**Kick-off: remote-controlled tracked lawn mower**

Our customer is a grounds contractor that mows road banks and solar parks. It runs the machines itself and pays for its own repairs. Its people now cut steep grass on foot with hand-held machines, and slips hurt them. They need a mower that works the bank while the operator stands clear with a transmitter. We plan 600 a year.

What it must do:
- Cut a 550 mm swath, with the cutting height set from the transmitter anywhere between 25 and 130 mm.
- Work on slopes up to 45 degrees: across, up and down.
- Travel at 3.5 km/h or more, with 1,500 W of rated traction power.
- Run on a 24 V supply, so that the depots' mains chargers fit.
- Work a six-hour day with stops for fuel only.

What it must fit:
- Site gates 1,050 mm wide, and a trailer bay 1,100 mm long.
- Panel tables with 650 mm of clear height, at any cutting height.
- A mass of 150 kg, which is the trailer bay's share of the load.
- Soft, wet verges: no more than 10 kPa mean pressure under the tracks.

Safety:
- No cutting edge may move faster than 96.5 m/s, the usual limit for lawn mowers.
- One stop control on the machine halts travel, cutting and height adjustment together. Loss of the radio signal must also make it safe.
- Stones must not fly out at people beside or behind the machine.

Conditions and upkeep:
- It works in rain, mud, dust and wet clippings, and meets hidden stones and posts. A stone strike must not ruin the engine.
- It will be driven into posts at walking pace.
- The customer's fitters must be able to change every wearing part with ordinary workshop tools.

The choice of drive, cutter, materials, processes and suppliers is open.

# The design

**What a 45-degree bank asks of the drive**

At 150 kg, climbing 45 degrees takes 150 × 9.81 × sin 45° = 1,040 N before rolling resistance. The 1,500 W splits into one 750 W, 24 V brushless gearmotor per track, so steering needs no extra mechanism. At 3,000 rpm, 30:1 and 85% efficiency, each gives 61 N m. On the sprocket's 105 mm pitch radius the pair pushes 2 × 61 / 0.105 = 1,160 N. The sprocket turns at 100 rpm and moves 11 links of 60 mm per turn, which is 4.0 km/h. A 20:1 reducer would be faster but would push only 775 N, too little for the bank.

The 8 x 7 x 50 key sees 61 / 0.0125 = 4,880 N on about 42 × 3 mm of flank, or 39 MPa. At the drivers' 105 N m peak it sees 67 MPa. A spring-applied brake in each motor is to hold the mower when power goes. At 164 kg on the bank that takes 1,140 × 0.105 / 2 / 30 = 2.0 N m per motor, which the brake's rating must still show.

**A 550 mm cut between two tracks**

Ground pressure sets the tracks. Over 628 mm between idler centres, 100 mm tracks would press with 11.7 kPa at 150 kg, so I take 150 mm tracks. On 780 mm centres they measure 930 mm over their outer edges, and the heads of the axle bolts bring the machine to 939 mm.

That leaves 604 mm between the side plates and 544 mm between the 30 mm rails, less than the blade's circle. The rails therefore sit high, above z 268, and the cutting chamber bulges out below them. A rolled 3 mm steel ring passes through windows in the deck's skirts, 12 mm outside the blade tips and 12 mm inside the side plates.

A flail rotor is the alternative. It needs bearings and a drive at its ends, inside the same 604 mm, and a turn from the engine's vertical shaft. A bar blade needs only a keyed hub on the end of that shaft.

**The engine rides on the deck**

If the engine stood on the frame, its belt to the blade would change length over the whole height range. So engine, blade and generator all sit on the deck. An XPZ belt drives the generator from 100 and 70 mm pulleys, and its length never changes. The price is about 41 kg to lift, and weight that rises with the cut.

**Keeping the deck level**

A deck hinged at one end would tilt. Four equal 280 mm levers form a parallelogram instead: one front crank across the frame, and two rear cranks that follow by tie rods. Two actuators work on 60 mm arms, and 30 mm of stroke gives cuts from 20 to 150 mm.

At the top the deck needs 41 × 9.81 × 0.275 = 111 N m. One 1,500 N actuator gives 90 N m and fails; two give 180. If the front of the lowest deck meets a stump at rated push, each actuator carries (1,160 × 0.183 − 400 × 0.212) / (2 × 0.051), about 1,250 N. A hit at the motors' peak torque would exceed 1,500 N.

**A high sprocket, held on both sides**

A sprocket at ground level would put its motor where the deck is. At z 294 the motor cans pass inward over the deck, and the rear levers dip beneath them. An outer bracket with a self-aligning bearing carries the shaft's far end, so the gearbox doesn't hold an overhung sprocket. Three supports in line would fight each other, so the gearbox's M8 screws float in 11 mm holes and are tightened last.

**Wheels, tension and frame**

The wheels run between the track's two rows of guide horns. If one wheel carries the whole machine, each of its two 6204 bearings takes 800 N, and the 20 mm axle bends at 800 × 27 / 785 = 28 MPa. Idler axles lie in slots, and threaded eye rods push them outward against the track's tension. The idlers slide about 39 mm inward so that the track can be levered on.

With all the weight on one track, 1,600 N acts 84 mm outside the side plate. Two 40 x 20 x 2 posts per side carry that 134 N m at about 50 MPa.

At the lowest cut the deck has swung 50 mm forward, and its lip would lead a bumper bolted straight to the frame by 38 mm. A 50 x 40 x 2 beam, as wide as the front member, therefore stands between frame and bumper. It puts the bumper 12 mm ahead of the lip and backs it between its bolts. Bumper and beam are welded together and come off with four M10 bolts. An eye on the beam takes the shackle of a winch line. If the line holds the whole mower on a 45-degree bank, the beam sees 1,140 × 418 / 4 / 4,990 = 24 MPa between its inner bolts.

**Stones, in and out**

At 3,350 rpm the tips would run at 350.8 × 0.275 = 96.47 m/s, which leaves nothing for the governor's overshoot. It is therefore set to 3,200 rpm and sealed, and the tips run at 335.1 × 0.275 = 92.2 m/s. Two soft M6 bolts at 26 mm radius drive the blade. They shear at about 2 × 20 × 240 × 0.026 = 250 N m, when the 25 mm crankshaft sees some 80 MPa, and more at its keyway. The ring guards the sides and back, a slit rubber curtain hangs behind it, and six steel flaps close the front.

**Power for a whole day**

The generator gives 1,500 / 28 = 54 A. Both drives at rated load take 80 A, and two 12 V, 24 Ah batteries cover the difference for under an hour. Full charging also takes at least 4.5 N m of the engine's 11 N m.

The stop button drops the main contactor and the lift relays and grounds the ignition. The receiver has a failsafe. Batteries, drivers and control board sit in a rear box. Leads leave through membrane grommets, follow the rails, and hang in loops to the moving deck.

**Making 600 a year**

Frame, deck and covers are laser-cut and bent sheet or sawn tube, powder coated. Frame and deck are MIG-welded, and the covers are screwed on; this volume doesn't justify press tools. Crush sleeves stop the long bolts from flattening the tubes. Pivot holes are reamed and bearing seats bored after welding, because welding moves them. Idlers, rollers and sprockets are sand-cast ductile iron with 2 degrees of draft, turned at the seats. Pins and axles are turned C45. The blade is 42CrMo4, hardened to 45 HRC.

**Assembly and service**

Frame first, then bumper and lamps, wheels, drives, lift with the bench-built deck, rear box, tracks, and last the shelf. The blade comes off with three bolts. A belt change needs the blade and its adapter off first, because the belt cover sits above them. Wheel bearings need a circlip tool and a press.

**Check against the brief**

The longer track, the winch, the hold for mowing across, the lighter batteries, frame and deck, the actuators' overload springs, the deeper curtains, the vents' hoods and filters, and the control board's coating are still missing from the model that follows, and all of them hold up its release.

- Swath 550 mm: met. The tracks stand 190 mm outside it on each side, so edges along walls stay uncut.
- Cutting height: met, 20 to 150 mm for the 25 to 130 asked.
- 45-degree slope: missed in part. I estimate tipping at 57 degrees across and 56 nose down, but 44.2 nose up at the highest cut. Nose up, 45 degrees holds only for cuts up to about 125 mm, so steep banks are mown across. The rear idlers must stand further back, on a longer track, until 45 degrees holds at every cut with margin; how far is to be worked out. At the estimated 164 kg the climb takes 1,140 N of the rated 1,160 before rolling resistance, so climbing straight up draws on peak torque. It also needs a grip coefficient of 1, which wet grass may not give. A winch line from the top of the bank, on the eye of the bumper's beam, must share the climb and stop a slide, and its winch must halt and hold whenever the mower stops or loses its signal. The eye serves a mower that faces uphill. The winch's pull, its link to the mower's stop and a hold for mowing across are to be worked out. Grip, tipping, brakes and engine oil supply are to be tested. The engine's maker must first allow 45 degrees every way, or another engine is needed.
- Speed, traction power and supply: met, at 4.0 km/h for the 3.5 asked, 2 × 750 W for the 1,500 W, and 24 V.
- Six-hour day: to be tested. Average draw must stay below 54 A, and the generator must be shown to give that at the engine's 3,200 rpm. Long climbs at rated load take 80 A, so the day's average is to be worked out, and a larger generator fitted if it passes 54 A.
- Gate: met, 939 mm over the axle bolts, of 1,050.
- Trailer bay: met, 1,000 mm over the bumper's bolts, of 1,100, at every cut.
- Height: met, 559 mm over the starter grip at the highest cut, of 650.
- Mass: missed, at an estimated 164 kg. Lithium iron phosphate batteries must save about 8 kg, if they suit the depots' chargers, the generator's 54 A and the drivers' 2 × 70 A peak. A lighter frame and deck must save the rest, and what the longer track adds.
- Ground pressure: met, 1,600 N / 0.188 m² = 8.5 kPa, of 10.
- Edge speed: met at the set speed, 92.2 m/s of 96.5. That leaves 150 rpm for the governor's overshoot, which is to be measured.
- Stop and radio loss: provided; stopping times are to be tested.
- Thrown stones and weather: to be tested. Ring and curtain end 5 mm below the blade, so stones may pass under them at high cuts. Deeper curtains must hang at the back and along both sides; their depth is to be worked out. The box's vents stay open, so they need hoods and filters, and the bare control board a protective coating, which aren't in the model yet.
- Stone strike: to be tested. Friction under the blade's centre bolt adds to the 250 N m at which the driving bolts shear, so its tightening torque is to be worked out from what the crankshaft bears at the keyway.
- Driving into posts: to be tested. On the level the lift holds a steady forward push at rated torque, but a knock, peak torque or, downhill, that push plus the mower's own weight on the low deck can overload the actuators. The bumper leads the deck's lip at every cut, by 12 mm at the lowest, and takes a post's knock first. A stump below it still strikes the deck, so the actuators need overload springs that give way between 1,250 and 1,500 N. Their stroke and place are to be worked out.
- Repairs: met with workshop tools for blade, belt, tracks, sprockets, bearings and bushes. The brakes sit inside the gearmotors, which are changed whole.

design.py (build123d, millimetres) builds the pieces and their assembly, and ends with product, the parts list, where each made piece names the folder of its shop programs. Its other words: bodies: what moves as one, the first standing still; joins: how the copies of a body hold; joints: a tree, each at 0 in the pose drawn; stops: copies that meet at the end of a range; loops: pins that close a linkage; couples: gears, screws, belts and cables; cables: drawn only; order: each copy with the way it comes from, and how far; show: about six seconds of the product at work; bends: pressed aside as the other moves; yearly: how many are made in a year; spec: the ratings, loads, sizes and flows of such a product; drives: what moves each axis; tools: tool points with their payload. Part 1 of 4:

FILE: design.py
"""Radio-controlled tracked mower, 550 mm cut. x points to its left, the front is -y, the ground is z = 0."""
from math import acos, atan2, cos, degrees, dist, pi, radians, sin, sqrt, tan

from build123d import *


SIDES = (-1, 1)  # right, left
PLAY, SIDE_PLAY = 0.2, 0.6  # between cut or turned pieces, and between welded and coated ones

# Track: rubber track 150 x 60 x 33 links
TRACK_X, TRACK_W, LINKS = 390, 150, 33
TREAD, CARCASS, CORD = 14, 14, 9
HORN_GAP, HORN_W, HORN_H = 26, 16, 27
WINDOW_L, WINDOW_DEPTH, WINDOW_SKIN = 38, 16, 1

# Wheels and sprocket
IDLER_Y, IDLER_R, ROLLER_R = 314, 82, 67
IDLER_Z, ROLLER_Z = TREAD + CARCASS + IDLER_R, TREAD + CARCASS + ROLLER_R
RIM_W, RIM_DEPTH, WEB, HUB_R = 22, 12, 10, 30
WHEEL_BEARING = (20, 47, 14)  # 6204
OUTER_BEARING = (20, 47, 18)  # self-aligning 2204
WHEEL_SEAT_D, OUTER_SEAT_D = WHEEL_BEARING[1] - 0.02, OUTER_BEARING[1] - 0.02  # N7
AXLE_D, AXLE_FIT, AXLE_HOLE, AXLE_THREAD = 20, 0.02, 20.5, 26
SPACER_D, SPACER_BORE, SPACER_L = 28, 21, 18
AXLE_WASHER_T, KEY_PLAY = 4, 0.01  # keyways are JS9
SEAT = SPACER_L / 2 + WHEEL_BEARING[2]
HUB_HALF, HUB_LIP_D, HUB_GRIP_D, HUB_GRIP = SEAT + 5, 41, 55, 15
CLIP_GROOVE_D, CLIP_GROOVE_W, CLIP_T = 49.5, 1.85, 1.75  # DIN 472, 47 mm
SPROCKET = (187, 294)
TEETH, ROOT_R, TIP_R, SPROCKET_RIM_R, SPROCKET_W = 11, 96, 111, 78, 20
SPOKES, SPOKE_W, SPOKE_T = 4, 28, 14
SPROCKET_HUB_R, SPROCKET_HUB_IN, SPROCKET_HUB_OUT = 26, 39, 14  # from the teeth's middle
OUTPUT_D, OUTPUT_COLLAR_D, SPROCKET_KEY_L = 25, 32, 50  # the key's flanks bear 39 MPa at the rated torque and 67 at the peak
SPROCKET_SPACER_D, SPROCKET_SPACER_L, INNER_RING_D = 36, 5, 28
OUTER_BEARING_X = SPROCKET_HUB_OUT + SPROCKET_SPACER_L
DRAFT = 2

# Frame
PLATE, FRAME_X, FRAME_TOP, FRAME_BOTTOM = 4, 306, 328, 135
FRAME_IN = FRAME_X - PLATE
FRONT_Y, REAR_Y = -412, 315
TUBE_WALL, TUBE_R = 2, 3
RAIL_W, RAIL_H, RAIL_END = 30, 60, 142
RAIL_IN, RAIL_Z = FRAME_IN - RAIL_W, FRAME_TOP - RAIL_H / 2
MEMBER = 40
MEMBER_Y = FRONT_Y + MEMBER / 2
SLEEVE_D, SLEEVE_WALL = {6: 10, 8: 12, 10: 14}, 1.5  # by bolt size: tubes, welded in and dressed flush, that keep a box section from being crushed
STACK_HALF = 1.5 * SPACER_L + WHEEL_BEARING[2]
CHEEK_IN = STACK_HALF + SIDE_PLAY / 2  # the axle bolts draw the cheeks in on to the spacers
CHEEK_OUT = CHEEK_IN + PLATE
BEAM_TOP, BEAM_BOTTOM, BEAM_HALF, BEAM_END_R = 147, 73, 317, 33
AXLE_SLOT, WHEEL_SLOT_W, IDLER_SLOT_Y, ROLLER_SLOT = (250, 326), 30, 210, 60
CHEEK_TABS, CHEEK_TAB_L = (-250, 0, 250), 40  # they set the fork's width, and are welded flush
GUSSET_Y, GUSSET_T = (-187, 295), 6
FRAME_POST, FRAME_POST_L = (20, 40), 118  # behind each gusset, it carries the track's moment into the rail or the rear member
LUG_Y, LUG_T = 208, 8
EYE_D, EYE_L, ROD_L, ROD_X = 36, 24, 155, 15  # the rod stands off its cheek for the lug's weld and a ring spanner
PAD_T, PAD_X, FOOT_T, FOOT_HALF, FOOT_BOLT_X = 10, (406, 432), 6, 94, 417
FOOT_BOLTS, FOOT_SLOT = (-85, 0, 85), 3
SUPPORT_T, SUPPORT_R, SUPPORT_LEGS, SUPPORT_HOLE = 6, 50, (44, 75), 30
HOUSING_D, HOUSING_LIP, HOUSING_LIP_D, HOUSING_SPIGOT_D, END_WASHER_T = 62, 2, 41, 40, 3
HOUSING_L = OUTER_BEARING[2] + HOUSING_LIP
SUPPORT_X = TRACK_X + OUTER_BEARING_X + HOUSING_L
MOTOR = (200, 325)
MOTOR_D, MOTOR_END_X, GEARBOX_X = 96, 214, 349
GEARBOX_SCREWS = ((140, 252), (187, 226), (234, 246), (262, 292))
GEARBOX_HOLE = 11  # the gearbox floats 1.5 each way until the outer bearing has centred it

# Lift: a parallelogram of four cranks
PIVOT_Y, PIVOT_Z, CRANK_PITCH = -302, 311, 290
PIVOTS = (PIVOT_Y, PIVOT_Y + CRANK_PITCH)
CRANK_T, BUSH_D, BUSH_PRESS, BUSH_FLANGE, PIN_D, PIN_THREAD = 6, 14, 0.04, 1, 12, 14
PIVOT_SLEEVE_D = 18  # welded through rail and side plate, dressed flush and reamed in line
CRANK_X = RAIL_IN - SIDE_PLAY - BUSH_FLANGE - CRANK_T
ARM_X = FRAME_X + SIDE_PLAY + BUSH_FLANGE
BAR_ARM, BAR_LEAN, BAR_D, BAR_WALL, BAR_HALF = 110, 10, 22, 3, 318
PUSH_ARM, PUSH_LEAN, LUG_HOLE, EYE_HOLE = 60, 9, 8.4, 8.1
LEVER, LEVER_DROP = 280, 98  # the actuators' 30 mm, end switch to end switch, give 130 mm of lift
KNEE_ALONG, KNEE_DIP = 205, 17  # the levers dip to pass under the drive motors
BAR = (-BAR_ARM * sin(radians(BAR_LEAN)), BAR_ARM * cos(radians(BAR_LEAN)))
PUSH = (PUSH_ARM * sin(radians(PUSH_LEAN)), PUSH_ARM * cos(radians(PUSH_LEAN)))
HANG = (sqrt(LEVER**2 - LEVER_DROP**2), -LEVER_DROP)
KNEE = ((KNEE_ALONG * HANG[0] + KNEE_DIP * HANG[1]) / LEVER, (KNEE_ALONG * HANG[1] - KNEE_DIP * HANG[0]) / LEVER)
PUSH_Z, HANG_Z = PIVOT_Z + PUSH[1], PIVOT_Z - LEVER_DROP
ACTUATOR_Y, ACTUATOR_ROD, ACTUATOR_EYE, LUG_GAP = -80, 20, 12, 13
ACTUATOR_X, INNER_LUG_X = FRAME_IN - LUG_GAP / 2, FRAME_IN - LUG_GAP - PLATE
TIE_X, TIE_L, FORK_L, FORK_W = CRANK_X + CRANK_T / 2, 220, 48, 16

# Deck, blade and generator
DECK_T, DECK_TOP, DECK_BOTTOM, DECK_FRONT, DECK_REAR = 3, 200, 100, -397, 285
DECK_HALF = CRANK_X - BUSH_FLANGE - SIDE_PLAY
ENGINE_Y, ENGINE_PCD, CRANKSHAFT_D = -20, 203, 25
ENGINE_BOLTS = [(ENGINE_PCD / 2 * cos(radians(a)), ENGINE_PCD / 2 * sin(radians(a))) for a in (30, 150, 270)]
GENERATOR_Y, GENERATOR_SHAFT, GENERATOR_SLIDE = 207, 17, (-14, 10)
GENERATOR_BOLTS = [(x, y) for x in (-72, 72) for y in (-24, 24)]
PULLEY_Z, PULLEY_W, ENGINE_PULLEY_D, GENERATOR_PULLEY_D = 167, 18, 100, 70
GROOVE_TOP, GROOVE_BOTTOM, GROOVE_DEPTH, BELT_H = 10, 3, 11, 8  # wedge belt XPZ
CUT_W, CUT_H, CUT_RANGE = 550, 105, (20, 150)
BLADE_T, BLADE_W, BLADE_BOLT, EDGE_FROM, EDGE_ANGLE, EDGE_LAND = 4, 60, 26, 170, 30, 0.5
ADAPTER_L, ADAPTER_D, ADAPTER_FLANGE_D, ADAPTER_FLANGE = PULLEY_Z - CUT_H - BLADE_T, 42, 70, 12
RING_R, RING_LOW, RING_LID_HALF = CUT_W / 2 + 12, 50, 116  # a steel wall round the sides and back of the blade's circle, low where it stands out of the skirts
RING_START, RING_STEP = degrees(acos((DECK_HALF - DECK_T) / RING_R)), 28  # degrees from x: where it leaves the skirt, and where it rises to the deck's top
DECK_LUG_T, DECK_LUG_FOOT, SHANK_D = 8, (-44, 26), 8
RIB_YS, RIB_T, RIB_H, RIB_HALF = (-145, 80), 4, 36, 250  # before and behind the engine, they keep the deck's first resonance above its speed
COVER_HALF, COVER_Y, COVER_Z, COVER_FLANGE, COVER_FLANGE_Y = 58, (-80, 257), 155, 20, (-68, 148)
COVER_STUDS = [(s * 70, y) for s in SIDES for y in (-55, 135)]
FLAPS, FLAP_PITCH, FLAP_W, FLAP_T, FLAP_L, FLAP_ROD = 6, 86, 85, 2, 83, (-383, 180)
FLAP_CURL = 4.3  # loose round the 8 mm rod
CURTAIN_SCREWS, CURTAIN_Z, CURTAIN_T, STRIP_T = (-225, -75, 75, 225), 176, 3, 2

# Rear box, shelf, lamp hood, bumper
SKIN, LID_T = 2, 1.5
BOX_HALF, BOX_BOTTOM, BOX_REAR, TOP = 309, 281, 490, 470
BOX_FLOOR, BOX_WALL_TOP = BOX_BOTTOM + SKIN, 448
LID_HINGE, LID_FRONT, LID_KNEE, LID_SLOPE, LID_GAP, HINGE_SPRING, SEAL_T = (327, 459), 316, 408, 41, 1.6, 1.5, 2
SILL_H, GRIP_W, GRIP_L, LATCH_Z, LATCH_L, CAM_T, AERIAL_X = 30, 160, 20, 330, 14, 2.5, 60
EAR_T, EAR_BOLT, FLOOR_BOLT = 3, (345, 315), (292, REAR_Y + MEMBER / 2)
VENT, VENT_RINGS, FAN, FAN_PITCH, FAN_T = (404, 360), (16, 27, 38), 92, 82.5, 25
FAN_SCREWS = [(VENT[0] + a * FAN_PITCH / 2, VENT[1] + b * FAN_PITCH / 2) for a in SIDES for b in SIDES]
GROMMETS = ((-283, 426), (-255, 366), (0, 352), (255, 366), (283, 426), (-17, 386), (17, 386))
GROMMET_HOLE, PANEL_HOLE = 22, 22.3
STOP_Y, SWITCHES_X = 378, (-255, -185)
BATTERY, BATTERY_GAP = (181, 77, 170), 36  # 12 V 24 Ah block
BATTERY_X = BATTERY_GAP + BATTERY[0] / 2
BATTERY_PAD = 3
BATTERY_Y = REAR_Y + SKIN + BATTERY_PAD + BATTERY[1] / 2
CLAMP_BOLT, CLAMP_Y, CLAMP_ROD_L = BATTERY[0] / 2 + 3 + PLAY, 385, 190
DRIVER, DRIVER_HOLE = (195, 442), 64
RELAY, RELAY_HOLE = (250, 319), 25
MAIN_FUSE, GENERATOR_FUSE = (-232, 397), (0, 414)  # on the front wall
DRIVER_FUSE, CONTROL_FUSE, BUS_BAR = (256, 392), (-111.5, 441), (111.5, 441)  # on the floor
CLIP_X, CLIP_YS, RECEIVER_Y = 287, (-150, -290), 368
BOARD_Y, BOARD_L, BOARD_W, BOARD_T, STANDOFF = 441, 200, 76, 1.6, 8
PLUGS = {"right actuator": (-82, -28), "left actuator": (-68, -28), "supply": (-44, -28), "stop": (-24, -29), "contactor": (-12, -29), "ignition": (16, -29), "starter": (40, -28),
         "right lamp": (66, -28), "left lamp": (80, -28), "right fan": (-82, 30), "right driver": (-62, 30), "receiver": (-25, 30), "left driver": (62, 30), "left fan": (82, 30)}
BOARD_HOLES = [(x, y) for x in (-95, 0, 95) for y in (-33, 33)]
SHELF_HALF, SHELF_FRONT, SHELF_REAR, SHELF_LIP, NOTCH = 307, 103, 310, 20, (148, 174)
POST, POST_WEB_Y, BRACKET, BRACKET_Z, STRAP_W, STRAP_T = (287, 122), 141, (251, 255), 398, 20, 3
SOCKET, SOCKET_SCREW = (-238, 405), 19
THROTTLE, THROTTLE_Z, THROTTLE_SWING, THROTTLE_SCREW = (200, 165), 455, 40, 42
HOOD_W, HOOD_FLAT, HOOD_SLOPE, HOOD_TOP, HOOD_HALF, HOOD_BOLT = 52, 113, 60, 406, 280, 99
HOOD_SLOTS, HOOD_SLOT_PITCH, LAMP_X = 5, 10.5, 195
BUMPER_Z, BUMPER_H, BUMPER_D, BUMPER_STRAIGHT, BUMPER_R, BUMPER_BEND, BUMPER_TAIL = 303, 40, 20, 320, 130, 62, 33
BUMPER_BOLTS = (-253, -209, 209, 253)
BUMPER_OUT = 50  # depth of the beam behind the bumper, which keeps it ahead of the deck's lip at every cut
BUMPER_Y = FRONT_Y - BUMPER_OUT - BUMPER_D / 2
LINE_EYE_T, LINE_EYE_HOLE, LINE_EYE_Z = 8, 14, 22  # for the shackle of a winch line
TRANSMITTER, CONNECTOR, LAMP_PLUG, LAMP_PLUG_L = (55, 252), (285, 245, 412), (145, -340, 326), 30

# Engine cowl: y from the crankshaft, half width, rim, crown and skirt above the mounting face
COWL = [(-232, 44, 229, 235, 205), (-223, 69, 231, 241, 190), (-205, 90, 236, 250, 178), (-175, 108, 244, 266, 174),
        (-140, 121, 252, 283, 174), (-100, 132, 259, 295, 174), (-50, 140, 265, 301, 174), (0, 142, 268, 303, 174),
        (50, 136, 267, 302, 174), (88, 122, 264, 298, 174), (114, 102, 261, 291, 174), (128, 78, 259, 281, 174)]
COWL_BASE = 180
MESH = [(27, -190), (64, -172), (96, -124), (114, -62), (121, 0), (114, 50), (90, 44), (68, -5), (44, -55), (29, -110)]
COWL_SEAM = [(30, -199), (68, -179), (103, -127), (122, -63), (128, 0), (122, 56), (112, 84)]
COWL_CREASE, COWL_RELIEF = [(42, -224), (76, -201), (108, -144)], 1.5
TAIL_PIPE, TAIL_PIPE_D, TAIL_PIPE_BEND = (-178, -150, 90), 25, 20  # turns the exhaust upward, away from rail, leads and actuator


# ---------------------------------------------------------------- features

def side(x=0):
    return Plane.YZ.offset(x)


def level(z=0):
    return Plane.XY.offset(z)


def front(y=0):
    return Plane.XZ.offset(-y)


def outline(points):
    """A polygon; a third number rounds that corner."""
    with BuildSketch() as sketch:
        area = sum(a[0] * b[1] - a[1] * b[0] for a, b in zip(points, [*points[1:], points[0]]))
        Polygon(*[p[:2] for p in (points if area > 0 else points[::-1])], align=None)
        for p in points:
            if len(p) > 2:
                fillet(sketch.vertices().sort_by_distance((p[0], p[1], 0))[0], p[2])
    return sketch.sketch


def oblong(u0, u1, v0, v1, r=0):
    return outline([(u, v, r) if r else (u, v) for u, v in ((u0, v0), (u1, v0), (u1, v1), (u0, v1))])


def discs(spots, d):
    with BuildSketch() as sketch:
        with Locations(*spots):
            Circle(d / 2)
    return sketch.sketch


def hexagons(spots, across):
    with BuildSketch() as sketch:
        with Locations(*spots):
            RegularPolygon(across / 2, 6, major_radius=False)
    return sketch.sketch


def slots(ends, width):
    with BuildSketch() as sketch:
        for a, b in ends:
            SlotCenterPoint(((a[0] + b[0]) / 2, (a[1] + b[1]) / 2), b, width)
    return sketch.sketch


def arcs(radii, start, end, width):
    """Curved slots about the origin, from one angle to another."""
    with BuildSketch() as sketch:
        for r in radii:
            SlotArc(Edge.make_circle(r, start_angle=start, end_angle=end), width)
    return sketch.sketch


def streak(half, width):
    """A band along a smooth curve through the points half and their mirror images across y."""
    points = [(-u, v) for u, v in half[::-1]] + half
    with BuildSketch() as sketch:
        with BuildLine():
            middle = Spline(*points, mode=Mode.PRIVATE)
            ways = [(middle @ (k / 24), (middle % (k / 24)).rotate(Axis.Z, 90)) for k in range(25)]
            a, b = (Spline(*(p + s * width / 2 * n for p, n in ways)) for s in SIDES)
            for end in (0, 1):
                Line(a @ end, b @ end)
        make_face()
    return sketch.sketch


def normals(wheels):
    """For wheels (u, v, r) listed anticlockwise: the outward direction of each straight run of a band round them."""
    return [atan2(b[1] - a[1], b[0] - a[0]) - acos((a[2] - b[2]) / dist(a[:2], b[:2])) for a, b in zip(wheels, [*wheels[1:], wheels[0]])]


def wrapped(wheels, grow=0):
    """The area inside a band round the wheels."""
    count, ways = len(wheels), normals(wheels)
    on = lambda k, a: (wheels[k % count][0] + (wheels[k % count][2] + grow) * cos(a), wheels[k % count][1] + (wheels[k % count][2] + grow) * sin(a))
    with BuildSketch() as sketch:
        with BuildLine():
            for k, a in enumerate(ways):
                turn = (ways[(k + 1) % count] - a) % (2 * pi)
                Line(on(k, a), on(k + 1, a))
                ThreePointArc(on(k + 1, a), on(k + 1, a + turn / 2), on(k + 1, a + turn))
        make_face()
    return sketch.sketch


def pad(plane, sketch, depth, mode=Mode.ADD):
    extrude(plane * sketch, amount=depth, dir=plane.z_dir, mode=mode)


def cut(plane, sketch, depth):
    pad(plane, sketch, depth, Mode.SUBTRACT)


def bore(plane, spots, d, depth):
    cut(plane, discs(spots, d), depth)


def boss(plane, spots, d, depth):
    pad(plane, discs(spots, d), depth)


def turned(points, mode=Mode.ADD):
    """A profile of (radius, z), revolved about z."""
    revolve(Plane.XZ * outline(points), Axis.Z, mode=mode)


def tapered(plane, base, top, height, mode=Mode.ADD):
    loft([plane * base, plane.offset(height) * top], ruled=True, mode=mode)


def flange(plane, a, b, angle, t, r, shape):
    """Folds the sheet that lies on plane along its edge a to b, up for a positive angle. The flange lies to the left of that edge;
    shape is its length or its outline, from the end of the bend. Gives the flange's plane."""
    width, turn = dist(a, b), radians(angle)
    edge = Plane(plane.location * Location((*a, 0), (0, 0, degrees(atan2(b[1] - a[1], b[0] - a[0])))))
    centre = t + r if angle > 0 else -r
    revolve(edge * (Plane.XZ * oblong(0, width, 0, t)), Axis(edge.from_local_coords((0, 0, centre)), edge.x_dir * (1 if angle > 0 else -1)), abs(angle))
    face = Plane(edge.location * Location((0, centre * sin(turn), centre * (1 - cos(turn))), (angle, 0, 0)))
    if shape:
        pad(face, outline(shape) if isinstance(shape, list) else oblong(0, width, 0, shape), t)
    return face


def keyway(shaft):
    """The width of a DIN 6885 key, its hub keyway's reach from the axis, and its height."""
    width, depth, height = {17: (5, 2.3, 5), 20: (6, 2.8, 6), 25: (8, 3.3, 7)}[shaft]
    return width, shaft / 2 + depth, height


def keyed_bore(shaft, z0, z1):
    width, reach, _ = keyway(shaft)
    bore(level(z0), [(0, 0)], shaft, z1 - z0)
    cut(level(z0), oblong(0, reach, -(width + KEY_PLAY) / 2, (width + KEY_PLAY) / 2), z1 - z0)


def key_floor(shaft):
    return keyway(shaft)[1] - PLAY - keyway(shaft)[2]


def keyseat(shaft, z, length):
    width = keyway(shaft)[0]
    cut(side(key_floor(shaft)), slots([((0, z - (length - width) / 2), (0, z + (length - width) / 2))], width), shaft)


def box_tube(plane, w, h, length):
    pad(plane, oblong(-w / 2, w / 2, -h / 2, h / 2, TUBE_R), length)
    cut(plane, oblong(TUBE_WALL - w / 2, w / 2 - TUBE_WALL, TUBE_WALL - h / 2, h / 2 - TUBE_WALL, TUBE_R - TUBE_WALL), length)


# ---------------------------------------------------------------- frame

def make_side_plate():
    with BuildPart() as plate:
        pad(side(), outline([(-330, FRAME_BOTTOM, 4), (REAR_Y - 15, FRAME_BOTTOM), (REAR_Y, FRAME_BOTTOM + 15), (REAR_Y, FRAME_TOP), (FRONT_Y, FRAME_TOP, 3),
                             (FRONT_Y, 260, 8), (-278, 260), (-220, 244, 36), (-220, 164, 40), (-330, 164, 10)]), PLATE)
        bore(side(), [MOTOR], MOTOR_D + 8, PLATE)
        bore(side(), [(y, PIVOT_Z) for y in PIVOTS], PIVOT_SLEEVE_D + PLAY, PLATE)
        bore(side(), GEARBOX_SCREWS, GEARBOX_HOLE, PLATE)
        bore(side(), [(-137, 162), (-43, 162)], 11, PLATE)
    return plate.part


def cheek_outline(top):
    """A cheek of the track beam, in y and z: round ends, and the edge top where it meets the beam's back."""
    end, crown = BEAM_HALF + 4, BEAM_BOTTOM + 2 * BEAM_END_R - 2
    with BuildSketch() as cheek:
        add(slots([((-end, (BEAM_BOTTOM + crown) / 2), (end, (BEAM_BOTTOM + crown) / 2))], crown - BEAM_BOTTOM))
        add(oblong(-BEAM_HALF, BEAM_HALF, IDLER_Z, top))
        add(slots([((s * AXLE_SLOT[0], IDLER_Z), (s * AXLE_SLOT[1], IDLER_Z)) for s in SIDES], AXLE_HOLE), mode=Mode.SUBTRACT)
        add(discs([(0, ROLLER_Z)], AXLE_HOLE), mode=Mode.SUBTRACT)
    return cheek.sketch


def make_track_beam():
    back, knee = level(BEAM_TOP - PLATE), CHEEK_IN - PLATE
    with BuildPart() as beam:
        pad(back, oblong(FRAME_X - TRACK_X, knee, -BEAM_HALF, BEAM_HALF), PLATE)
        flange(back, (knee, BEAM_HALF), (knee, -BEAM_HALF), -90, PLATE, PLATE, None)
        pad(side(CHEEK_IN), cheek_outline(BEAM_TOP - 2 * PLATE), PLATE)
        cut(back, slots([((0, -ROLLER_SLOT), (0, ROLLER_SLOT)), *(((0, s * IDLER_SLOT_Y), (0, s * 2 * BEAM_HALF)) for s in SIDES)], WHEEL_SLOT_W), PLATE)
        for y in CHEEK_TABS:
            cut(back, oblong(-CHEEK_OUT - PLAY, -CHEEK_IN, y - CHEEK_TAB_L / 2 - PLAY, y + CHEEK_TAB_L / 2 + PLAY), PLATE)
    return beam.part


def make_inner_cheek():
    with BuildPart() as cheek:
        pad(side(), cheek_outline(BEAM_TOP - PLATE), PLATE)
        for y in CHEEK_TABS:
            pad(side(), oblong(y - CHEEK_TAB_L / 2, y + CHEEK_TAB_L / 2, BEAM_TOP - PLATE, BEAM_TOP), PLATE)
    return cheek.part


def make_gusset():
    with BuildPart() as gusset:
        pad(front(GUSSET_T / 2), outline([(8, 0), (48, 0), (48, 8), (8, 76), (0, 76), (0, 8)]), GUSSET_T)
    return gusset.part


def make_frame_post():
    with BuildPart() as post:
        box_tube(level(-FRAME_POST_L), *FRAME_POST, FRAME_POST_L)
    return post.part


def make_tension_lug():
    with BuildPart() as lug:
        pad(front(LUG_T / 2), outline([(0, -15), (ROD_X + 14, -15, 5), (ROD_X + 14, 15, 5), (0, 15)]), LUG_T)
        bore(front(LUG_T / 2), [(ROD_X, 0)], 11, LUG_T)
    return lug.part


def make_support_pad():
    with BuildPart() as bar:
        pad(level(), oblong(PAD_X[0] - FOOT_BOLT_X, PAD_X[1] - FOOT_BOLT_X, -FOOT_HALF, FOOT_HALF, 2), PAD_T)
        bore(level(), [(0, y) for y in FOOT_BOLTS], 8, PAD_T)  # M8
    return bar.part


def make_side_rail():
    with BuildPart() as rail:
        box_tube(front(RAIL_END), RAIL_W, RAIL_H, RAIL_END - FRONT_Y - MEMBER)
        bore(side(-RAIL_W / 2), [(y, PIVOT_Z - RAIL_Z) for y in PIVOTS], PIVOT_SLEEVE_D + PLAY, RAIL_W)
        bore(level(-RAIL_H / 2), [(0, POST[1])], SLEEVE_D[6] + PLAY, RAIL_H)
    return rail.part


def make_front_member():
    with BuildPart() as member:
        box_tube(side(-FRAME_IN), MEMBER, RAIL_H, 2 * FRAME_IN)
        bore(front(MEMBER / 2), [(x, BUMPER_Z - RAIL_Z) for x in BUMPER_BOLTS], SLEEVE_D[10] + PLAY, MEMBER)
        bore(level(-RAIL_H / 2), [(s * HOOD_BOLT, 0) for s in SIDES], SLEEVE_D[10] + PLAY, RAIL_H)
        bore(level(-RAIL_H / 2), [(s * LAMP_X, 0) for s in SIDES], SLEEVE_D[6] + PLAY, RAIL_H)
    return member.part


def make_rear_member():
    with BuildPart() as member:
        box_tube(side(-BOX_HALF), MEMBER, MEMBER, 2 * BOX_HALF)
        bore(level(-MEMBER / 2), [(s * FLOOR_BOLT[0], 0) for s in SIDES], SLEEVE_D[8] + PLAY, MEMBER)
    return member.part


def sleeve(bolt, length):
    return ring(SLEEVE_D[bolt] - 2 * SLEEVE_WALL, SLEEVE_D[bolt], length)


def make_bumper_sleeve():
    return sleeve(10, BUMPER_OUT + BUMPER_D)  # through bumper and beam


def make_member_sleeve():
    return sleeve(10, MEMBER)


def make_hood_sleeve():
    return sleeve(10, RAIL_H)


def make_floor_sleeve():
    return sleeve(8, MEMBER)


def make_rail_sleeve():
    return sleeve(6, RAIL_H)


def make_pivot_sleeve():
    return ring(PIN_D, PIVOT_SLEEVE_D, RAIL_W + PLATE)


def make_box_ear():
    with BuildPart() as ear:
        pad(side(), outline([(REAR_Y - 4, BOX_BOTTOM - MEMBER - 4, 4), (361, BOX_BOTTOM - MEMBER - 4, 4), (361, 300), (355, 332, 8), (REAR_Y - 4, 332, 4)]), EAR_T)
        bore(side(), [EAR_BOLT], 9, EAR_T)
    return ear.part


def make_actuator_lug():
    with BuildPart() as lug:
        pad(side(), outline([(-14, FRAME_TOP - PUSH_Z), (14, FRAME_TOP - PUSH_Z), (12, 12, 10), (-12, 12, 10)]), PLATE)
        bore(side(), [(0, 0)], LUG_HOLE, PLATE)
    return lug.part


# ---------------------------------------------------------------- running gear

TRACK_WHEELS = [(*SPROCKET, ROOT_R), (-IDLER_Y, IDLER_Z, IDLER_R), (IDLER_Y, IDLER_Z, IDLER_R)]
TOOTH_ANGLE = 72  # where the first tooth stands, from +y toward +z


def track_stations(shift):
    """A plane for each link on the track's inner face: x across, y along, z outward. shift is in pitches from the first tooth."""
    ways, runs = normals(TRACK_WHEELS), []
    for k, (y, z, r) in enumerate(TRACK_WHEELS):
        turn = (ways[k] - ways[k - 1]) % (2 * pi)
        ahead = TRACK_WHEELS[(k + 1) % 3]
        runs += [(turn * (r + CORD), y, z, r, ways[k - 1], True), (sqrt(dist((y, z), ahead[:2]) ** 2 - (r - ahead[2]) ** 2), y, z, r, ways[k], False)]
    loop = sum(run[0] for run in runs)
    start = (radians(TOOTH_ANGLE) - ways[-1]) % (2 * pi) * (ROOT_R + CORD)
    planes = []
    for link in range(LINKS):
        s = (start + (link + shift) * loop / LINKS) % loop
        for length, y, z, r, a, round_ in runs:
            if s <= length:
                break
            s -= length
        a, s = (a + s / (r + CORD), 0) if round_ else (a, s)
        planes.append(Plane((0, y + r * cos(a) - s * sin(a), z + r * sin(a) + s * cos(a)), (1, 0, 0), (0, cos(a), sin(a))))
    return planes


def make_track():
    crest = [(14, -13), (29, -13), (45, -2), (60, -2), (73, -6), (73, 3), (62, 7), (56, 13), (47, 13), (42, 7), (25, -4), (14, -4)]
    foot = [(11, -22), (32, -22), (48, -12), (59, -12), (74.5, -17), (74.5, 14), (68, 16), (62, 23), (41, 23), (35, 15), (22, 6), (11, 6)]
    sunk, near, far = 4, HORN_GAP / 2, HORN_GAP / 2 + HORN_W
    with BuildPart() as link:
        for s in SIDES:
            tapered(level(CARCASS - sunk), *(outline([(s * u, s * v) for u, v in shape]) for shape in (foot, crest)), TREAD + sunk)
            tapered(level(-HORN_H), oblong(*sorted((s * (near + 2), s * (far - 4))), -6, 6), oblong(*sorted((s * near, s * far)), -13, 13), HORN_H + 2)
        tapered(level(CARCASS - 2), oblong(-10, 10, -11, 11), oblong(-9, 9, -7, 7), 7)  # hump over the steel link
    with BuildPart() as skin:
        pad(level(CARCASS - sunk), oblong(-12.5, 12.5, -17, 17), sunk + WINDOW_DEPTH + WINDOW_SKIN - CARCASS)
    with BuildPart() as window:  # a pocket for a tooth; the skin over it is slit crosswise to let mud out
        tapered(level(-sunk), oblong(-12, 12, -WINDOW_L / 2, WINDOW_L / 2), oblong(-10.5, 10.5, -13, 13), sunk + WINDOW_DEPTH)
        star = [(0, 2.5), (7.5, 12), (9, 11), (2, 0), (9, -11), (7.5, -12)]
        pad(level(WINDOW_DEPTH), outline(star + [(-u, -v) for u, v in star]), 2 * WINDOW_SKIN)
    with BuildPart() as grooves:  # across the inner face, between the links
        for s in SIDES:
            for v in (-4, 4):
                pad(side(s * (far + 2)), outline([(v - 3, -1), (v + 3, -1), (v, 1.2)]), s * TRACK_W / 2)
    with BuildPart() as track:
        pad(side(-TRACK_W / 2), wrapped(TRACK_WHEELS, CARCASS), TRACK_W)
        cut(side(-TRACK_W / 2), wrapped(TRACK_WHEELS), TRACK_W)
        add([plane * skin.part for plane in track_stations(0)])
        add([plane * solid for plane in track_stations(0) for solid in (window.part, *grooves.solids())], mode=Mode.SUBTRACT)
        add([plane * solid for plane in track_stations(0.5) for solid in link.solids()])
    return track.part


def wheel_profile(radius, stock=0):
    """Half the section of a cast wheel without its bore, from the hub's end to the tread; stock lies on what is turned."""
    lean = tan(radians(DRAFT))
    return [(HUB_R - lean * HUB_HALF, HUB_HALF + stock), (HUB_R, WEB / 2, 5), (radius - RIM_DEPTH - 2, WEB / 2, 3), (radius - RIM_DEPTH, RIM_W / 2, 1.5)]


def wheel(radius):
    half, seat = wheel_profile(radius) + [(radius - 1, RIM_W / 2), (radius, RIM_W / 2 - 1)], WHEEL_SEAT_D / 2
    with BuildPart() as disc:
        turned([(HUB_LIP_D / 2, -HUB_HALF), *((p[0], -p[1], *p[2:]) for p in half), *half[::-1], (seat + 0.5, HUB_HALF), (seat, HUB_HALF - 0.5), (seat, -SEAT), (HUB_LIP_D / 2, -SEAT)])
        bore(level(SEAT), [(0, 0)], CLIP_GROOVE_D, CLIP_GROOVE_W)
        turned([(HUB_GRIP_D / 2, -HUB_HALF), (HUB_R, -HUB_HALF), (HUB_R, HUB_GRIP - HUB_HALF), (HUB_GRIP_D / 2, HUB_GRIP - HUB_HALF)], Mode.SUBTRACT)  # spigot for the chuck
    return disc.part


def make_idler():
    return wheel(IDLER_R)


def make_roller():
    return wheel(ROLLER_R)


def sprocket_casting(stock=0):
    """The sprocket as it leaves the sand, with stock on the hub's ends: the outer half, mirrored, and the hub's long inner end."""
    half, end, inner, lean = SPROCKET_W / 2, SPROCKET_HUB_OUT + stock, SPROCKET_HUB_IN + stock, tan(radians(DRAFT))
    edge, rib = SPOKE_W / 2, SPOKE_T / 2
    tooth = lambda less: outline([(ROOT_R - 6, less - 15), (TIP_R - less, less - 7, 3), (TIP_R - less, 7 - less, 3), (ROOT_R - 6, 15 - less)])
    flank = [(edge, 0), (edge - 0.5, rib, 2), (edge - 6, rib, 2), (edge - 9, rib - 3, 3)]
    with BuildPart() as casting:
        turned([(0, 0), (SPROCKET_HUB_R, 0), (SPROCKET_HUB_R - lean * end, end), (0, end)])
        turned([(SPROCKET_RIM_R, 0), (ROOT_R, 0), (ROOT_R - lean * half, half, 0.5), (SPROCKET_RIM_R + 7, half), (SPROCKET_RIM_R + 6, half - 2), (SPROCKET_RIM_R + lean * half, half - 2, 0.5)])
        for k in range(SPOKES):
            pad(Plane(Rot(0, 0, (k + 0.5) * 360 / SPOKES) * side(SPROCKET_HUB_R - 7).location), outline(flank + [(-p[0], *p[1:]) for p in flank[::-1]]), SPROCKET_RIM_R - SPROCKET_HUB_R + 11)
        for r in (SPROCKET_HUB_R, SPROCKET_RIM_R):  # the spokes' roots
            fillet([e for e in casting.edges() if e.center().Z > 1 and all(abs(dist((p.X, p.Y), (0, 0)) - r) < 0.5 and p.Z < rib + 0.1 for p in (e @ 0, e @ 1))], 2)
        for k in range(TEETH):
            tapered(level().rotated((0, 0, k * 360 / TEETH)), tooth(0), tooth(0.5), half - 1)
        mirror(about=Plane.XY)
        turned([(0, -end), (SPROCKET_HUB_R - lean * end, -end), (SPROCKET_HUB_R - lean * inner, -inner), (0, -inner)])
    return casting.part


def make_sprocket():
    with BuildPart() as sprocket:
        add(sprocket_casting())
        keyed_bore(OUTPUT_D, -SPROCKET_HUB_IN, SPROCKET_HUB_OUT)
    return sprocket.part


IDLER_AXLE_L, ROLLER_AXLE_L, AXLE_DRILL = 2 * (CHEEK_OUT + EYE_L - 1), 2 * (CHEEK_OUT - 1), AXLE_THREAD + 7


def axle(length):
    with BuildPart() as shaft:
        Cylinder((AXLE_D - AXLE_FIT) / 2, length)
        chamfer(shaft.edges().filter_by(GeomType.CIRCLE), 1)
        for s in SIDES:  # M10 in each end
            end = s * length / 2
            turned([(0, end), (5, end), (5, end - s * AXLE_THREAD), (4.25, end - s * AXLE_THREAD), (4.25, end - s * AXLE_DRILL), (0, end - s * AXLE_DRILL)], Mode.SUBTRACT)
    return shaft.part


def make_idler_axle():
    return axle(IDLER_AXLE_L)


def make_roller_axle():
    return axle(ROLLER_AXLE_L)


def ring(inside, outside, length):
    with BuildPart() as tube:
        boss(level(), [(0, 0)], outside, length)
        bore(level(), [(0, 0)], inside, length)
    return tube.part


def make_wheel_spacer():
    with BuildPart() as spacer:
        add(ring(SPACER_BORE, SPACER_D, SPACER_L))
        chamfer(spacer.edges().filter_by(GeomType.CIRCLE).sort_by(SortBy.RADIUS)[-2:], 1)  # leads in between the cheeks
    return spacer.part


def make_sprocket_spacer():
    """Wide against the hub, and narrow against the bearing's inner ring."""
    with BuildPart() as spacer:
        add(ring(SPACER_BORE, SPROCKET_SPACER_D, SPROCKET_SPACER_L - 1))
        add(ring(SPACER_BORE, INNER_RING_D, SPROCKET_SPACER_L))
    return spacer.part


def make_tension_eye():
    with BuildPart() as eye:
        add(ring(AXLE_HOLE, EYE_D, EYE_L))
        chamfer(eye.edges().filter_by(GeomType.CIRCLE).sort_by(SortBy.RADIUS)[-2:], 1)
        bore(side(), [(0, ROD_X)], 10, EYE_D)  # M10 for the rod
    return eye.part


def make_support_plate():
    base = BEAM_TOP + PAD_T + FOOT_T - SPROCKET[1]
    with BuildPart() as plate:
        pad(side(), wrapped([(0, 0, SUPPORT_R), (0, base - 12, SUPPORT_LEGS[1] + 1)]), SUPPORT_T)
        cut(side(), wrapped([(0, base + 36, 32), (0, base - 12, SUPPORT_LEGS[0] + 1)]), SUPPORT_T)
        cut(side(), oblong(-FOOT_HALF, FOOT_HALF, base - 100, base), SUPPORT_T)
        bore(side(), [(0, 0)], HOUSING_SPIGOT_D + PLAY, SUPPORT_T)
    return plate.part


def make_support_foot():
    with BuildPart() as foot:
        pad(level(), oblong(PAD_X[0] - FOOT_BOLT_X, SUPPORT_X + SUPPORT_T + 2 - FOOT_BOLT_X, -FOOT_HALF, FOOT_HALF, 3), FOOT_T)
        cut(level(), slots([((-FOOT_SLOT / 2, y), (FOOT_SLOT / 2, y)) for y in FOOT_BOLTS], 9), FOOT_T)
    return foot.part


def make_bearing_housing():  # its spigot is welded into the support plate, and the seat bored afterwards
    seat, lip, spigot, hole = OUTER_SEAT_D / 2, HOUSING_LIP_D / 2, HOUSING_SPIGOT_D / 2, SUPPORT_HOLE / 2
    with BuildPart() as housing:
        turned([(hole, -SUPPORT_T), (spigot - 1, -SUPPORT_T), (spigot, 1 - SUPPORT_T), (spigot, 0), (HOUSING_D / 2, 0), (HOUSING_D / 2, HOUSING_L), (seat + 0.5, HOUSING_L), (seat, HOUSING_L - 0.5),
                (seat, HOUSING_LIP), (lip, HOUSING_LIP), (hole + 1.5, 0), (hole, 0)])
    return housing.part


def make_support_cap():
    r, barb = (SUPPORT_HOLE - PLAY) / 2, -SUPPORT_T - 0.3
    with BuildPart() as cap:
        turned([(0, 0), (r - 1, 0), (r - 1, barb - 1.2), (r - 0.3, barb - 1.2), (r + 0.6, barb), (r, barb), (r, 0), (r + 1.5, 0), (r + 1, 1), (0, 1)])
        cut(level(), slots([((-r, 0), (r, 0)), ((0, -r), (0, r))], 3), -2 * SUPPORT_T)
    return cap.part


def make_end_washer():
    return ring(8.4, 25, END_WASHER_T)


# ---------------------------------------------------------------- lift

def crank(upright, lever):
    """A crank plate about its pivot: upright says whether it reaches up to the cross bar, lever whether it carries the deck."""
    with BuildPart() as plate:
        pad(side(), wrapped([(0, 0, 17), (*PUSH, 12), *([(*BAR, 16)] if upright else [])]), CRANK_T)
        if lever:
            pad(side(), wrapped([(0, 0, 22), (*KNEE, 17)]), CRANK_T)
            pad(side(), wrapped([(*KNEE, 17), (*HANG, 15)]), CRANK_T)
        bore(side(), [(0, 0), *([HANG] if lever else [])], BUSH_D, CRANK_T)
        bore(side(), [PUSH], EYE_HOLE, CRANK_T)
        if upright:
            bore(side(), [BAR], BAR_D + PLAY, CRANK_T)
    return plate.part


def make_outer_arm():
    return crank(True, False)


def make_front_crank():
    return crank(True, True)


def make_rear_crank():
    return crank(False, True)


def make_cross_bar():
    with BuildPart() as bar:
        boss(side(-BAR_HALF), [(0, 0)], BAR_D, 2 * BAR_HALF)
        bore(side(-BAR_HALF), [(0, 0)], BAR_D - 2 * BAR_WALL, 2 * BAR_HALF)
    return bar.part


PIN_HEAD_D, PIN_HEAD, PIN_FIT, PIN_RELIEF_D, PIN_RELIEF, PIN_SOCKET = 24, 3, 0.05, 6.3, 3, 4
DECK_PIN_HEAD_D, SHANK_FIT, SHANK_L, DECK_PIN_END = 16, 0.03, DECK_LUG_T - 1, DECK_LUG_T + 11
FRONT_PIN_X, DECK_PIN_X, PIN_END_X = ARM_X + CRANK_T + SIDE_PLAY, CRANK_X + CRANK_T + SIDE_PLAY, CRANK_X - SIDE_PLAY
FRONT_PIN_L, REAR_PIN_L, DECK_PIN_L = FRONT_PIN_X - PIN_END_X, FRAME_X - PIN_END_X, DECK_PIN_X - DECK_HALF


def pin(length, head, end):
    """A shoulder pin with a smooth head. end is the profile of its M8 end below the shoulder; the tip has a socket for the key that holds it against its nut."""
    r, (rim, tip) = (PIN_D - PIN_FIT) / 2, (end[-1][0], -length - end[-1][1])
    with BuildPart() as body:
        turned([(0, PIN_HEAD), (head / 2, PIN_HEAD), (head / 2, 0), (r, 0), (r, 0.3 - length), (r - 0.3, -length), *((u, -length - v) for u, v in end[:-1]),
                (rim, tip + 0.5), (rim - 0.5, tip), (PIN_SOCKET / 2, tip), (PIN_SOCKET / 2, tip + PIN_SOCKET + 1), (0, tip + PIN_SOCKET + 1.7)])
        cut(level(tip), hexagons([(0, 0)], PIN_SOCKET + 0.1), PIN_SOCKET)
    return body.part


RELIEVED_END = [(PIN_RELIEF_D / 2, 0), (PIN_RELIEF_D / 2, PIN_RELIEF), (4, PIN_RELIEF), (4, PIN_THREAD)]
FITTED_END = [((SHANK_D - SHANK_FIT) / 2, 0), ((SHANK_D - SHANK_FIT) / 2, DECK_PIN_END)]  # a plain shank in the lug's reamed hole, and the thread beyond it


def make_front_pin():
    return pin(FRONT_PIN_L, PIN_HEAD_D, RELIEVED_END)


def make_rear_pin():
    return pin(REAR_PIN_L, PIN_HEAD_D, RELIEVED_END)


def make_deck_pin():
    return pin(DECK_PIN_L, DECK_PIN_HEAD_D, FITTED_END)


def make_bush():
    r = (BUSH_D + BUSH_PRESS) / 2
    with BuildPart() as bush:
        turned([(PIN_D / 2, 0), (10, 0), (10, BUSH_FLANGE), (r, BUSH_FLANGE), (r, BUSH_FLANGE + CRANK_T), (PIN_D / 2, BUSH_FLANGE + CRANK_T)])
    return bush.part


def make_fork_end():  # DIN 71752 G 8 x 32, along +y from its pin
    with BuildPart() as fork:
        pad(front(36), oblong(-FORK_W / 2, FORK_W / 2, -FORK_W / 2, FORK_W / 2, 2), 46)
        boss(front(FORK_L), [(0, 0)], 14, FORK_L - 36)
        cut(front(32), oblong(-4, 4, -FORK_W, FORK_W), 50)
        bore(front(FORK_L), [(0, 0)], 8, 16)
        bore(side(-FORK_W / 2), [(0, 0)], EYE_HOLE, FORK_W)
    return fork.part


def make_actuator_case():
    gear_case, motor = [((0, -3), (0, 38))], [(0, 38)]
    with BuildPart() as case:
        pad(side(-ACTUATOR_EYE / 2), outline([(10, -10, 9), (10, 10, 9), (-15, 10), (-15, -10)]), ACTUATOR_EYE)
        pad(front(-15), slots(gear_case, 38), 24)
        fillet(case.faces().filter_by(Plane.XZ).sort_by(SortBy.AREA)[-1].outer_wire().edges(), 1)
        cut(front(-29), slots(gear_case, 40) - slots(gear_case, 36.5), 0.8)  # seam of its cover
        pad(front(-39), oblong(-18, 18, -20, 16, 6), 22)
        for s in SIDES:
            cut(side(s * 17), oblong(-57, -42, -13, 9, 1), s)
        pad(front(-61), oblong(-15, 15, -18, 16, 6), 90)  # ribbed tube
        cut(front(-61), slots([((s * 15, z), (s * 18, z)) for s in SIDES for z in (-7, 6)], 3), 90)
        pad(front(-151), oblong(-15.5, 15.5, -18.5, 16.5, 5), 5)
        boss(front(-156), [(s * 11, z) for s in SIDES for z in (-14, 12)], 5, 1.5)  # the end cap's screws
        boss(front(-39), motor, 41, 94)
        cut(front(-128), discs(motor, 42) - discs(motor, 39.5), 0.8)  # seam of the motor's end shield
        tapered(front(-133), discs(motor, 41), discs(motor, 36), 3)
        tapered(front(-136), discs(motor, 22), discs(motor, 14), 8)
        boss(front(-136), [(s * 7, 38 + s * 13) for s in SIDES], 5, 1.5)  # its tie screws
        boss(front(-8), [(0, 42)], 11, 7)  # cable gland
        bore(front(-36), [(0, 0)], ACTUATOR_ROD + 0.1, 120)
        bore(side(-10), [(0, 0)], EYE_HOLE, 20)
    return case.part


def make_actuator_rod():
    with BuildPart() as rod:
        boss(front(135), [(0, 0)], ACTUATOR_ROD, 145)
        bore(front(15), [(0, 0)], ACTUATOR_ROD - 5, 25)  # a tube, open at its end
        bore(side(-ACTUATOR_ROD), [(0, 0)], EYE_HOLE, 2 * ACTUATOR_ROD)
    return rod.part

# ---------------------------------------------------------------- deck

def make_deck():
    top, t = level(DECK_TOP - DECK_T), DECK_T
    half, rear, depth = DECK_HALF - 2 * t, DECK_REAR - 2 * t, DECK_TOP - DECK_BOTTOM - 2 * t
    with BuildPart() as deck:
        pad(top, oblong(-half, half, DECK_FRONT, rear), t)
        for s in SIDES:
            a, b = ((s * half, y) for y in (rear, DECK_FRONT)[::s])
            flange(top, a, b, -90, t, t, depth)
        flange(top, (half - 1, DECK_FRONT), (1 - half, DECK_FRONT), -40, t, t, [(0, 0), (2 * half - 2, 0), (2 * half - 2, 24, 4), (0, 24, 4)])
        flange(top, (1 - half, rear), (half - 1, rear), -90, t, t, 32)
        walls = side(-DECK_HALF)
        bore(walls, [FLAP_ROD], 8.5, 2 * DECK_HALF)
        window = [ENGINE_Y - (RING_R + t) * sin(radians(RING_START)), ENGINE_Y + sqrt((RING_R + t) ** 2 - (DECK_HALF - t) ** 2)]
        cut(walls, oblong(window[0] - PLAY, window[1] + PLAY, DECK_BOTTOM - 1, DECK_BOTTOM + RING_LOW), 2 * DECK_HALF)  # filled by the blade ring
        bore(front(DECK_REAR), [(x, CURTAIN_Z) for x in CURTAIN_SCREWS], 6.6, t)
        bore(top, [(0, ENGINE_Y)], 70.5, t)
        bore(top, COVER_STUDS, 6, t)
        bore(top, [(x, ENGINE_Y + y) for x, y in ENGINE_BOLTS], 9, t)
        cut(top, slots([((0, GENERATOR_Y + GENERATOR_SLIDE[0]), (0, GENERATOR_Y + GENERATOR_SLIDE[1]))], 40.5), t)  # the generator slides back to tension its belt
        cut(top, slots([[(x, GENERATOR_Y + y + end) for end in GENERATOR_SLIDE] for x, y in GENERATOR_BOLTS], 9), t)
    return deck.part


def make_blade_ring():
    with BuildPart() as wall:
        for start, height in ((-RING_START, RING_LOW), (RING_STEP, DECK_TOP - DECK_T - DECK_BOTTOM)):
            revolve(Rot(0, 0, start) * (Plane.XZ * oblong(RING_R, RING_R + DECK_T, 0, height)), Axis.Z, 180 - 2 * start)
    return wall.part


def make_ring_lid():
    with BuildPart() as lid:
        boss(level(), [(0, 0)], 2 * (RING_R + DECK_T), DECK_T)
        pad(level(), oblong(DECK_HALF, 2 * RING_R, -RING_LID_HALF, RING_LID_HALF), DECK_T, Mode.INTERSECT)
    return lid.part


def make_deck_rib():
    with BuildPart() as rib:
        right = [(RIB_HALF, 0), (RIB_HALF, 10), (RIB_HALF - 80, RIB_H, 40)]
        pad(front(RIB_T / 2), outline(right + [(-p[0], *p[1:]) for p in right[::-1]]), RIB_T)
    return rib.part


def make_deck_lug():
    (near, far), low = DECK_LUG_FOOT, DECK_TOP - HANG_Z
    with BuildPart() as lug:
        pad(side(), outline([(near, low), (far, low), (far, low + 8), (12, 14, 14), (-14, 14, 14), (near, low + 8)]), DECK_LUG_T)
        bore(side(), [(0, 0)], SHANK_D, DECK_LUG_T)
    return lug.part


def make_belt_cover():
    """A tray under belt and pulleys, shut by the deck's top."""
    floor, t = level(COVER_Z), SKIN
    half, y0, y1 = COVER_HALF - 2 * t, COVER_Y[0] + 2 * t, COVER_Y[1] - 2 * t
    high = DECK_TOP - DECK_T - COVER_Z - 2 * t
    fold, rim, (near, far) = high - 2 * t, high - SIDE_PLAY, COVER_FLANGE_Y
    wall = [(y0 + 0.5, 0), (y1 - 0.5, 0), (y1 - 0.5, rim), (far + t, rim), (far + t, fold - t), (far, fold - t), (far, fold), (near, fold), (near, fold - t), (near - t, fold - t), (near - t, rim), (y0 + 0.5, rim)]
    with BuildPart() as cover:
        pad(floor, oblong(-half, half, y0, y1), t)
        for s, y in zip(SIDES, (y0, y1)):
            a, b = ((s * half, v) for v in (y1 - 0.5, y0 + 0.5)[::s])
            face = flange(floor, a, b, 90, t, t, [(s * (a[1] - v), z) for v, z in wall])
            flange(face, *sorted((s * (a[1] - v), fold) for v in (near, far)), -90, t, t, COVER_FLANGE - t)
            wide = 2 * half - 1
            flange(floor, (s * (0.5 - half), y), (s * (half - 0.5), y), 90, t, t, [(0, 0), (wide, 0), (wide, 3), (wide + 2, 5), (wide + 2, rim), (-2, rim), (-2, 5), (0, 3)])
        bore(floor, [(0, ENGINE_Y)], ADAPTER_D + 4, t)
        bore(level(DECK_TOP - DECK_T), COVER_STUDS, 7, -t)
    return cover.part


def make_front_flap():
    with BuildPart() as flap:
        pad(front(-FLAP_CURL), outline([(-FLAP_W / 2, 0), (-FLAP_W / 2, -FLAP_L, 3), (FLAP_W / 2, -FLAP_L, 3), (FLAP_W / 2, 0)]), FLAP_T)
        flange(front(-FLAP_CURL), (-FLAP_W / 2, 0), (FLAP_W / 2, 0), -290, FLAP_T, FLAP_CURL, None)
    return flap.part


def make_rear_curtain():
    low = DECK_BOTTOM - CURTAIN_Z
    with BuildPart() as curtain:
        pad(front(CURTAIN_T), oblong(-255, 255, low, 13, 2), CURTAIN_T)
        cut(front(CURTAIN_T), slots([((x, low - 5), (x, -20)) for x in range(-204, 205, 51)], 3), CURTAIN_T)
        bore(front(CURTAIN_T), [(x, 0) for x in CURTAIN_SCREWS], 6.6, CURTAIN_T)
    return curtain.part


def make_curtain_strip():
    with BuildPart() as strip:
        pad(front(STRIP_T), oblong(-255, 255, -12, 12, 3), STRIP_T)
        bore(front(STRIP_T), [(x, 0) for x in CURTAIN_SCREWS], 6.6, STRIP_T)
    return strip.part


BLADE_TIP = int(sqrt((CUT_W / 2) ** 2 - (BLADE_W / 2) ** 2))


def blade_blank():
    """The blade before its edges are ground. It turns clockwise from above; the wings lift the grass."""
    edge, root, wing = BLADE_W / 2, -10, 195
    half = [(edge, BLADE_TIP), (0, CUT_W / 2), (root, BLADE_TIP), (root, wing - 12, 6), (-edge, wing - 40)]
    with BuildPart() as blade:
        pad(level(), outline(half + [(-p[0], -p[1], *p[2:]) for p in half]), BLADE_T)
        for s in SIDES:
            span = BLADE_TIP - 3 - wing
            flange(level(), (s * root, s * wing), (s * root, s * (wing + span)), 30, BLADE_T, 12, [(0, 0), (span, 0), (span - 2, 20, 3), (14, 20, 8)])
        bore(level(), [(0, 0)], 10.5, BLADE_T)
        bore(level(), [(0, s * BLADE_BOLT) for s in SIDES], 6.6, BLADE_T)
    return blade.part


def make_blade():
    run = (BLADE_T - EDGE_LAND) / tan(radians(EDGE_ANGLE))
    with BuildPart() as blade:
        add(blade_blank())
        for s in SIDES:
            cut(front(s * EDGE_FROM), outline([(s * BLADE_W / 2, EDGE_LAND), (s * BLADE_W / 2, BLADE_T), (s * (BLADE_W / 2 - run), BLADE_T)]), -s * CUT_W / 4)
    return blade.part


def make_blade_adapter():
    with BuildPart() as adapter:
        boss(level(), [(0, 0)], ADAPTER_FLANGE_D, ADAPTER_FLANGE)
        boss(level(), [(0, 0)], ADAPTER_D, ADAPTER_L)
        keyed_bore(CRANKSHAFT_D, 0, ADAPTER_L)
        bore(level(), [(0, s * BLADE_BOLT) for s in SIDES], 6, ADAPTER_FLANGE)  # M6 for the shear bolts
    return adapter.part


def pulley(d, shaft):
    r, mid = d / 2, PULLEY_W / 2
    with BuildPart() as sheave:
        boss(level(), [(0, 0)], d, PULLEY_W)
        turned([(r, mid - GROOVE_TOP / 2), (r, mid + GROOVE_TOP / 2), (r - GROOVE_DEPTH, mid + GROOVE_BOTTOM / 2), (r - GROOVE_DEPTH, mid - GROOVE_BOTTOM / 2)], Mode.SUBTRACT)
        keyed_bore(shaft, 0, PULLEY_W)
    return sheave.part


def make_engine_pulley():
    return pulley(ENGINE_PULLEY_D, CRANKSHAFT_D)


def make_generator_pulley():
    return pulley(GENERATOR_PULLEY_D, GENERATOR_SHAFT)


def make_belt():
    wheels = [(0, 0, ENGINE_PULLEY_D / 2), (0, GENERATOR_Y - ENGINE_Y, GENERATOR_PULLEY_D / 2)]
    way, inner = normals(wheels)[0], (GROOVE_TOP - (GROOVE_TOP - GROOVE_BOTTOM) * BELT_H / GROOVE_DEPTH) / 2
    across = Plane((0, 0, 0), (cos(way), sin(way), 0), (sin(way), -cos(way), 0))
    r = ENGINE_PULLEY_D / 2
    with BuildPart() as belt:
        sweep(across * outline([(r, -GROOVE_TOP / 2), (r, GROOVE_TOP / 2), (r - BELT_H, inner), (r - BELT_H, -inner)]), wrapped(wheels).wire())
    return belt.part


def key(shaft, length):  # DIN 6885 A
    width, _, height = keyway(shaft)
    with BuildPart() as bar:
        pad(side(key_floor(shaft)), slots([((0, (width - length) / 2), (0, (length - width) / 2))], width), height)
    return bar.part


def make_sprocket_key():
    return key(OUTPUT_D, SPROCKET_KEY_L)


def make_engine_key():
    return key(CRANKSHAFT_D, 56)


def make_generator_key():
    return key(GENERATOR_SHAFT, 14)


# ---------------------------------------------------------------- engine, about its crankshaft on the mounting face

HEAD_X, HEAD_Y, HEAD_Z = 27, -198, 108
OIL_NECK = Plane((-138, 33, 158), (0, 1, 0), (-sin(radians(25)), 0, cos(radians(25))))


def make_engine_block():
    with BuildPart() as block:
        boss(level(), [(0, 0)], 176, 16)
        pad(level(), slots([((0.6 * x, 0.6 * y), (x, y)) for x, y in ENGINE_BOLTS], 26), 24)
        boss(level(-6), [(0, 0)], 70, 6)
        tapered(level(16), oblong(-78, 78, -72, 78, 45), oblong(-88, 88, -84, 84, 40), 40)  # sump
        pad(level(56), oblong(-90, 90, -86, 86, 40), 84)
        boss(level(140), [(0, -8)], 188, COWL_BASE - 140)  # flywheel housing
        boss(front(-70), [(HEAD_X, HEAD_Z)], 80, 100)
        for y in range(-92, -165, -9):
            pad(front(y), oblong(HEAD_X - 54, HEAD_X + 54, HEAD_Z - 52, HEAD_Z + 52, 14), 3)  # cooling fins
        pad(front(-168), oblong(HEAD_X - 52, HEAD_X + 52, HEAD_Z - 48, HEAD_Z + 48, 10), -168 - HEAD_Y)
        boss(side(-62), [(-176, 105)], 34, 40)  # exhaust port
        pad(side(-62), slots([((-176, 82), (-176, 128))], 22), 9)  # its flange
        boss(side(HEAD_X + 50), [(-176, 105)], 32, 15)  # inlet
        pad(level(60), oblong(HEAD_X + 45, 110, -190, -178), 6)
        tapered(level(46), discs([(110, -184)], 28), discs([(110, -184)], 34), 20)  # the carburettor's bowl and its drain screw
        pad(level(40), hexagons([(110, -184)], 10), 6)
        boss(front(HEAD_Y + 10), [(-38, 138)], 16, 34)  # spark plug cap
        pad(level(118), oblong(-46, -20, -192, -176), 28)
        boss(level(45), [(108, 20)], 58, 100)  # starter motor
        boss(OIL_NECK, [(0, 0)], 22, -125)
        bore(level(), ENGINE_BOLTS, 8, 20)
        bore(level(-6), [(0, 0)], 30.1, 106)
    return block.part


def cowl_section(y, w, rim, crown, low):
    rise, flank = crown - rim, [(w - 12, low), (w - 7, rim - 16), (w, rim - 6), (w, rim), (0.9 * w, rim + 0.14 * (crown - rim))]
    dome = [flank[-1], (0.72 * w, rim + 0.6 * rise), (0.4 * w, rim + 0.92 * rise)]
    with BuildSketch(front(y)) as section:
        with BuildLine():
            Polyline(*[(-u, v) for u, v in flank[::-1]], *flank)
            Spline(*dome, (0, crown), *[(-u, v) for u, v in dome[::-1]])
        make_face()
    return section.sketch
